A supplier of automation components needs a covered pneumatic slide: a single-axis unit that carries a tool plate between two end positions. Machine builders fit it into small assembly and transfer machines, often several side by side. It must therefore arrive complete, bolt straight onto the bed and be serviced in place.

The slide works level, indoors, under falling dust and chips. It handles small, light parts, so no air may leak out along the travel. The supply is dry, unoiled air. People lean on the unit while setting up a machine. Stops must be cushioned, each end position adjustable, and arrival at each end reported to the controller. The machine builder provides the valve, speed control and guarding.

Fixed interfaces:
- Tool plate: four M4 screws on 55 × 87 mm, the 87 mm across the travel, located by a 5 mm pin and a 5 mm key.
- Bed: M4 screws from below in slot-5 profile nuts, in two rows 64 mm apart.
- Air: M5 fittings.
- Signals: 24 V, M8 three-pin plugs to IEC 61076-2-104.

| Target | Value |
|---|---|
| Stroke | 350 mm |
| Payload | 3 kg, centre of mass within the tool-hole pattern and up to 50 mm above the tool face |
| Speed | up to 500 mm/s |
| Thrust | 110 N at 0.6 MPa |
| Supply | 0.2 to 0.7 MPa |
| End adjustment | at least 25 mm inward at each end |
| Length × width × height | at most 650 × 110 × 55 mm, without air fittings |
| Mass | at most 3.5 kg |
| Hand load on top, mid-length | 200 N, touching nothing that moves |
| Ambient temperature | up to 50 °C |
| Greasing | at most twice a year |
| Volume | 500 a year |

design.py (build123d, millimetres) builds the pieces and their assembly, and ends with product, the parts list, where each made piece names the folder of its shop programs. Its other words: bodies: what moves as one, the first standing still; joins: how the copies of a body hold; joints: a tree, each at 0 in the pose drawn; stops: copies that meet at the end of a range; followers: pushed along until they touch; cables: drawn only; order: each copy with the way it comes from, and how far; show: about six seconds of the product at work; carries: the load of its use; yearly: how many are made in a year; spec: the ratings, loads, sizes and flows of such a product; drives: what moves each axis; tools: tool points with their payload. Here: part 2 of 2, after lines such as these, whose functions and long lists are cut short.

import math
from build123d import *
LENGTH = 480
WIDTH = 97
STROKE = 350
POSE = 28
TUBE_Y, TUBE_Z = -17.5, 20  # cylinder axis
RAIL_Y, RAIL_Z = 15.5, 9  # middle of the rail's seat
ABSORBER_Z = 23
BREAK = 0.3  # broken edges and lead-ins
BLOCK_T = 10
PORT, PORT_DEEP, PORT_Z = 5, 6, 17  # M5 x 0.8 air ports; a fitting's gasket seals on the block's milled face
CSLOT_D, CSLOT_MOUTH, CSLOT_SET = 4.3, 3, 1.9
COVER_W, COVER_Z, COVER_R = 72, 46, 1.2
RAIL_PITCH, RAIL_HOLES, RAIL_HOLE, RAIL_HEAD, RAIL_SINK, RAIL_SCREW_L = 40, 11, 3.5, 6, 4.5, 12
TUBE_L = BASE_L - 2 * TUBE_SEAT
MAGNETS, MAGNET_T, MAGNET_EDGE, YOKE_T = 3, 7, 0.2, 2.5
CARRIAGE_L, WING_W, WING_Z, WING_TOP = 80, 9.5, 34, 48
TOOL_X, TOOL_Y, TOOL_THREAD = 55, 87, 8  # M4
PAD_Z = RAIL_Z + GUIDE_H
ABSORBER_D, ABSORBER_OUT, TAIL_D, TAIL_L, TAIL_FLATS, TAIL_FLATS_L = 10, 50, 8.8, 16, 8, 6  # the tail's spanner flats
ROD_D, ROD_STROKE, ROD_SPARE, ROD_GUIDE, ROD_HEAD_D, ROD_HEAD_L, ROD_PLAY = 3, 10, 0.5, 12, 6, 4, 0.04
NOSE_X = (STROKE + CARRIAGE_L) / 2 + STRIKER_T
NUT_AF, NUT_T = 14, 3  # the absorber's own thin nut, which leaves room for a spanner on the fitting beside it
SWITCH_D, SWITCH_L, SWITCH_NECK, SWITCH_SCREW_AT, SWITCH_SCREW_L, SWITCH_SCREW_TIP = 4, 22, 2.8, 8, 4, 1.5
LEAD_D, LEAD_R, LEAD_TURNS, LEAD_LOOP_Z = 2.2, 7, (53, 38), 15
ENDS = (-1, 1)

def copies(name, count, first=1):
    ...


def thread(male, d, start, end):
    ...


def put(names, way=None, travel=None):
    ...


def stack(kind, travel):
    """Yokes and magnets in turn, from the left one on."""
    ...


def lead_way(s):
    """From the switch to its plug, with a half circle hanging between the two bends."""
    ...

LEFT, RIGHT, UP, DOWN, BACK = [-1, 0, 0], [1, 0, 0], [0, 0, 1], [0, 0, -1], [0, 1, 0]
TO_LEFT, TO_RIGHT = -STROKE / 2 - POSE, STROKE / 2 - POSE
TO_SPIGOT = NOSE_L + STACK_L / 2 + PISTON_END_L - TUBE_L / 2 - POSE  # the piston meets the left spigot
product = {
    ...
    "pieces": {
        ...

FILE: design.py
        "End switch": {"bought": "magnetic cylinder switch for 4 mm C-slot, two-wire, 24 V 40 mA", "material": "PBT", "finish": "black plastic", "grams": 1,
                       "threads": [thread(False, 2, [0, CSLOT_SET + BREAK, -SWITCH_SCREW_AT], [0, -SWITCH_D / 2, -SWITCH_SCREW_AT])]},
        "Lead plug": {"bought": "flange plug M8 A, 3 pins, 60 V 3 A", "material": "brass", "finish": "nickel", "grams": 4},
        "Switch screw": {"bought": "ISO4026 M2x4"},
        "Lock nut": {"bought": "thin nut M10 x 1, hexagon 14, 3 thick, steel", "material": "steel", "finish": "zinc steel", "grams": 2.1,
                     "threads": [thread(False, ABSORBER_D, [0, 0, 0], [0, 0, NUT_T])]},
        "Dowel": {"bought": "ISO2338 3x10"},
        "Clamp screw": {"bought": "ISO7045 M3x10", "finish": "stainless steel"},
        "Block screw": {"bought": "ISO4762 M4x16"},
        "Rail screw": {"bought": "ISO4762 M3x12"},
        "Carriage screw": {"bought": "ISO4762 M3x12"},
        "Plug screw": {"bought": "ISO7045 M3x8", "finish": "stainless steel"},
    },
    "bodies": {
        "frame": ["Base-1"],
        "carriage": ["Carriage-1", "Ball block-1", *copies("Carriage screw", 4), *copies("Striker", 2), "Sensor magnet-1",
                     "Magnet housing-1", *copies("Outer yoke", MAGNETS + 1), *copies("Outer magnet", MAGNETS), *copies("Slider bush", 2), *copies("Scraper", 2), "Stack nut-1",
                     "Piston shaft-1", *copies("Inner yoke", MAGNETS + 1), *copies("Inner magnet", MAGNETS), *copies("Piston end", 2), *copies("Wear ring", 2), *copies("Cup seal", 2)],
        "left rod": ["Absorber rod-1"],
        "right rod": ["Absorber rod-2"],
    },
    "joins": [
        *[[dowel, "Base-1", "press"] for dowel in copies("Dowel", 4)],
        *[[striker, "Carriage-1", "press"] for striker in copies("Striker", 2)],
        ["Sensor magnet-1", "Carriage-1", "glue"],
        # Each pair holds across the tube's wall, without touching
        *[[inner, outer, "magnet"] for inner, outer in zip(copies("Inner magnet", MAGNETS), copies("Outer magnet", MAGNETS))],
    ],
    "joints": [
        {"name": "travel", "type": "slide", "on": "frame", "moves": "carriage", "at": [POSE, RAIL_Y, PAD_Z], "axis": RIGHT, "range": [TO_LEFT, TO_RIGHT]},
        {"name": "left absorber", "type": "slide", "on": "frame", "moves": "left rod", "at": [-NOSE_X, 0, ABSORBER_Z], "axis": LEFT, "range": [0, ROD_STROKE + ROD_SPARE]},
        {"name": "right absorber", "type": "slide", "on": "frame", "moves": "right rod", "at": [NOSE_X, 0, ABSORBER_Z], "axis": RIGHT, "range": [0, ROD_STROKE + ROD_SPARE]},
    ],
    "stops": [
        {"joint": "travel", "at": TO_LEFT, "between": ["Striker-1", "Absorber body-1"]},
        {"joint": "travel", "at": TO_RIGHT, "between": ["Striker-2", "Absorber body-2"]},
    ],
    # Each rod is pushed out by the spring inside its absorber. A stop takes 1.9 J at most: 3.6 kg at 0.5 m/s, and 141 N over 10 mm.
    "followers": [
        {"joint": "left absorber", "between": ["Absorber rod-1", "Striker-1"], "toward": -1},
        {"joint": "right absorber", "between": ["Absorber rod-2", "Striker-2"], "toward": -1},
    ],
    # 201 mm2 of piston, less a tenth for friction: 110 N at 0.6 MPa and 128 N at 0.7 MPa. Greased, the cups drag 5 N, scrapers and guide 2.5 N,
    # and wear rings and bushes 3.5 N under the magnets' side pull, 17 N at the 0.16 mm that their plays allow.
    "drives": [{"joint": "travel", "by": ["Cylinder tube-1", "Piston end-1"], "rated": 110, "peak": 128, "speed": 500, "brake": False}],
    "tools": [{"on": "Carriage-1", "at": [POSE, 0, WING_TOP], "payload_kg": 3}],
    # The user bolts the base down by its T-slots or toe grooves, and guards the carriage's way: the side gaps are open.
    "carries": [{"on": ["Carriage-1"], "newtons": 30}],
    # Air, 0.2 to 0.7 MPa from the user's five-port valve: the left end port drives right, the right side port drives left.
    # 24 V, 40 mA at most, from the user's controller: each end switch lies in series with one input, by its own two-core lead
    # (brown plus on pin 1, blue minus on pin 4) and M8 plug. The user's stop button cuts the valve and vents the air. There is no motor, brake or encoder.
    "cables": [{"d": LEAD_D, "finish": "black rubber", "through": lead_way(s)} for s in ENDS],
    # Lithium grease, grade 2, goes on the bore, the tube's outside and every seal, and fills the grooves of wear rings and bushes, so the air needs no oil.
    # The tube's outside and the rail are greased again yearly, with the cover off.
    # Every thread but the port plug's and the switches' takes threadlocker: M4 at 2.5 N m, M3 at 1 N m, the carriage's screws (12.9) at 1.5 N m with its
    # shoulder pressed to the ball block, the clamp screws at 0.3 N m, the piston's ends at 0.5 N m, the stack nut at 3 N m with the housing in a collet.
    "order": [
        put("Base-1"),
        put(copies("Dowel", 2), LEFT, 15), put(copies("Dowel", 2, 3), RIGHT, 15),
        put("Rail-1", UP, 40), put(copies("Rail screw", RAIL_HOLES), UP, 40),
        put("Ball block-1", RIGHT, 250),
        {"group": "left end", "steps": [put("Spigot-1"), put("Cushion ring-1", LEFT, 10), put("Seat O-ring-1", LEFT, 10), put("Tube O-ring-1", RIGHT, 12), put("Left end block-1", LEFT, 15)]},
        put("@left end", LEFT, 30), put(copies("Block screw", 4), LEFT, 25),
        {"group": "piston", "steps": [
            put("Piston shaft-1"),
            {"group": "left piston end", "steps": [put("Piston end-1"), put("Wear ring-1", RIGHT, 12), put("Cup seal-1", LEFT, 12)]},
            put("@left piston end", LEFT, 15), *stack("Inner", 50),
            {"group": "right piston end", "steps": [put("Piston end-2"), put("Wear ring-2", LEFT, 12), put("Cup seal-2", RIGHT, 12)]},
            put("@right piston end", RIGHT, 15)]},
        {"group": "slider", "steps": [
            put("Magnet housing-1"),
            {"group": "left bush", "steps": [put("Slider bush-1"), put("Scraper-1", LEFT, 5)]},
            put("@left bush", RIGHT, 65), *stack("Outer", 55),
            {"group": "right bush", "steps": [put("Slider bush-2"), put("Scraper-2", RIGHT, 5)]},
            put("@right bush", RIGHT, 20), put("Stack nut-1", RIGHT, 10)]},
        {"put": ["Cylinder tube-1"], "path": [[15, 0, 0], [0, 0, 50]]},
        put("@piston", RIGHT, 250),
        # The slider drives the piston ahead until the left spigot stops it, and is pushed on into register with 110 N; the two come back together.
        # As a check, a rod put down the tube meets the piston 4.5 mm short of the housing's end.
        {"put": ["@slider"], "path": [[TO_SPIGOT, 0, 0], [TUBE_L, 0, 0]]},
        {"group": "right end", "steps": [put("Spigot-2"), put("Cushion ring-2", RIGHT, 10), put("Seat O-ring-2", RIGHT, 10), put("Tube O-ring-2", LEFT, 12), put("Right end block-1", RIGHT, 15),
                                         put("Plug gasket-1", RIGHT, 10), put("Port plug-1", RIGHT, 10)]},
        put("@right end", RIGHT, 30), put(copies("Block screw", 4, 5), RIGHT, 25),
        {"group": "table", "steps": [put("Carriage-1"), put("Striker-1", LEFT, 12), put("Striker-2", RIGHT, 12), put("Sensor magnet-1", DOWN, 25)]},
        put("@table", UP, 40), put(copies("Carriage screw", 4), UP, 30),
        put(["Absorber body-1", "Absorber rod-1"], LEFT, 40), put("Lock nut-1", LEFT, 60),
        put(["Absorber body-2", "Absorber rod-2"], RIGHT, 40), put("Lock nut-2", RIGHT, 60),
        put("End switch-1", LEFT, 85), put("End switch-2", RIGHT, 85), put(copies("Switch screw", 2), BACK, 15),
        put("Lead plug-1", LEFT, 10), put("Plug screw-1", LEFT, 15), put("Lead plug-2", RIGHT, 10), put("Plug screw-2", RIGHT, 15),
        put("Cover-1", UP, 20), put(copies("Cover clamp", 4), UP, 15), put(copies("Clamp screw", 4), UP, 20),
    ],
    "show": [
        {"move": {"travel": TO_RIGHT}, "seconds": 0.8},
        {"move": {"travel": TO_LEFT}, "seconds": 1.4},
        {"move": {"travel": TO_RIGHT}, "seconds": 1.4},
        {"move": {"travel": TO_LEFT}, "seconds": 1.4},
        {"move": {"travel": 0}, "seconds": 1},
    ],
    "spec": {
        "size": [LENGTH + 2 * ABSORBER_OUT, WIDTH, WING_TOP],
        "grams": 2700,
        "volts": 24,
        "work": [{"drive": "travel", "by": "fluid", "out": "travel", "travel": STROKE, "newtons": 110, "rated": 121}],
        # The payload's weight, a hand that leans on the cover, and an absorber's peak force: 3 J over its stroke, doubled.
        "loads": [{"on": "Carriage-1", "newtons": 30, "way": DOWN, "at": [POSE, -TOOL_Y / 2, WING_TOP]},
                  {"on": "Cover-1", "newtons": 200, "way": DOWN, "at": [0, 0, COVER_Z]},
                  {"on": "Absorber body-1", "newtons": 600, "way": LEFT, "at": [-NOSE_X, 0, ABSORBER_Z]},
                  {"on": "Absorber body-2", "newtons": 600, "way": RIGHT, "at": [NOSE_X, 0, ABSORBER_Z]},
                  {"in": "Cylinder tube-1", "bar": 7}],
        "mates": [["Left end block-1", "M5"], ["Right end block-1", "M5"], ["Carriage-1", "M4"]],
        "flows": [{"of": "air", "bar": 7, "in": [1 - LENGTH / 2, TUBE_Y, TUBE_Z], "out": [-STROKE / 2, TUBE_Y, TUBE_Z], "bore": 2},
                  {"of": "air", "bar": 7, "in": [(LENGTH - BLOCK_T) / 2, 1 - WIDTH / 2, PORT_Z], "out": [STROKE / 2, TUBE_Y, TUBE_Z], "bore": 2}],
    },
}
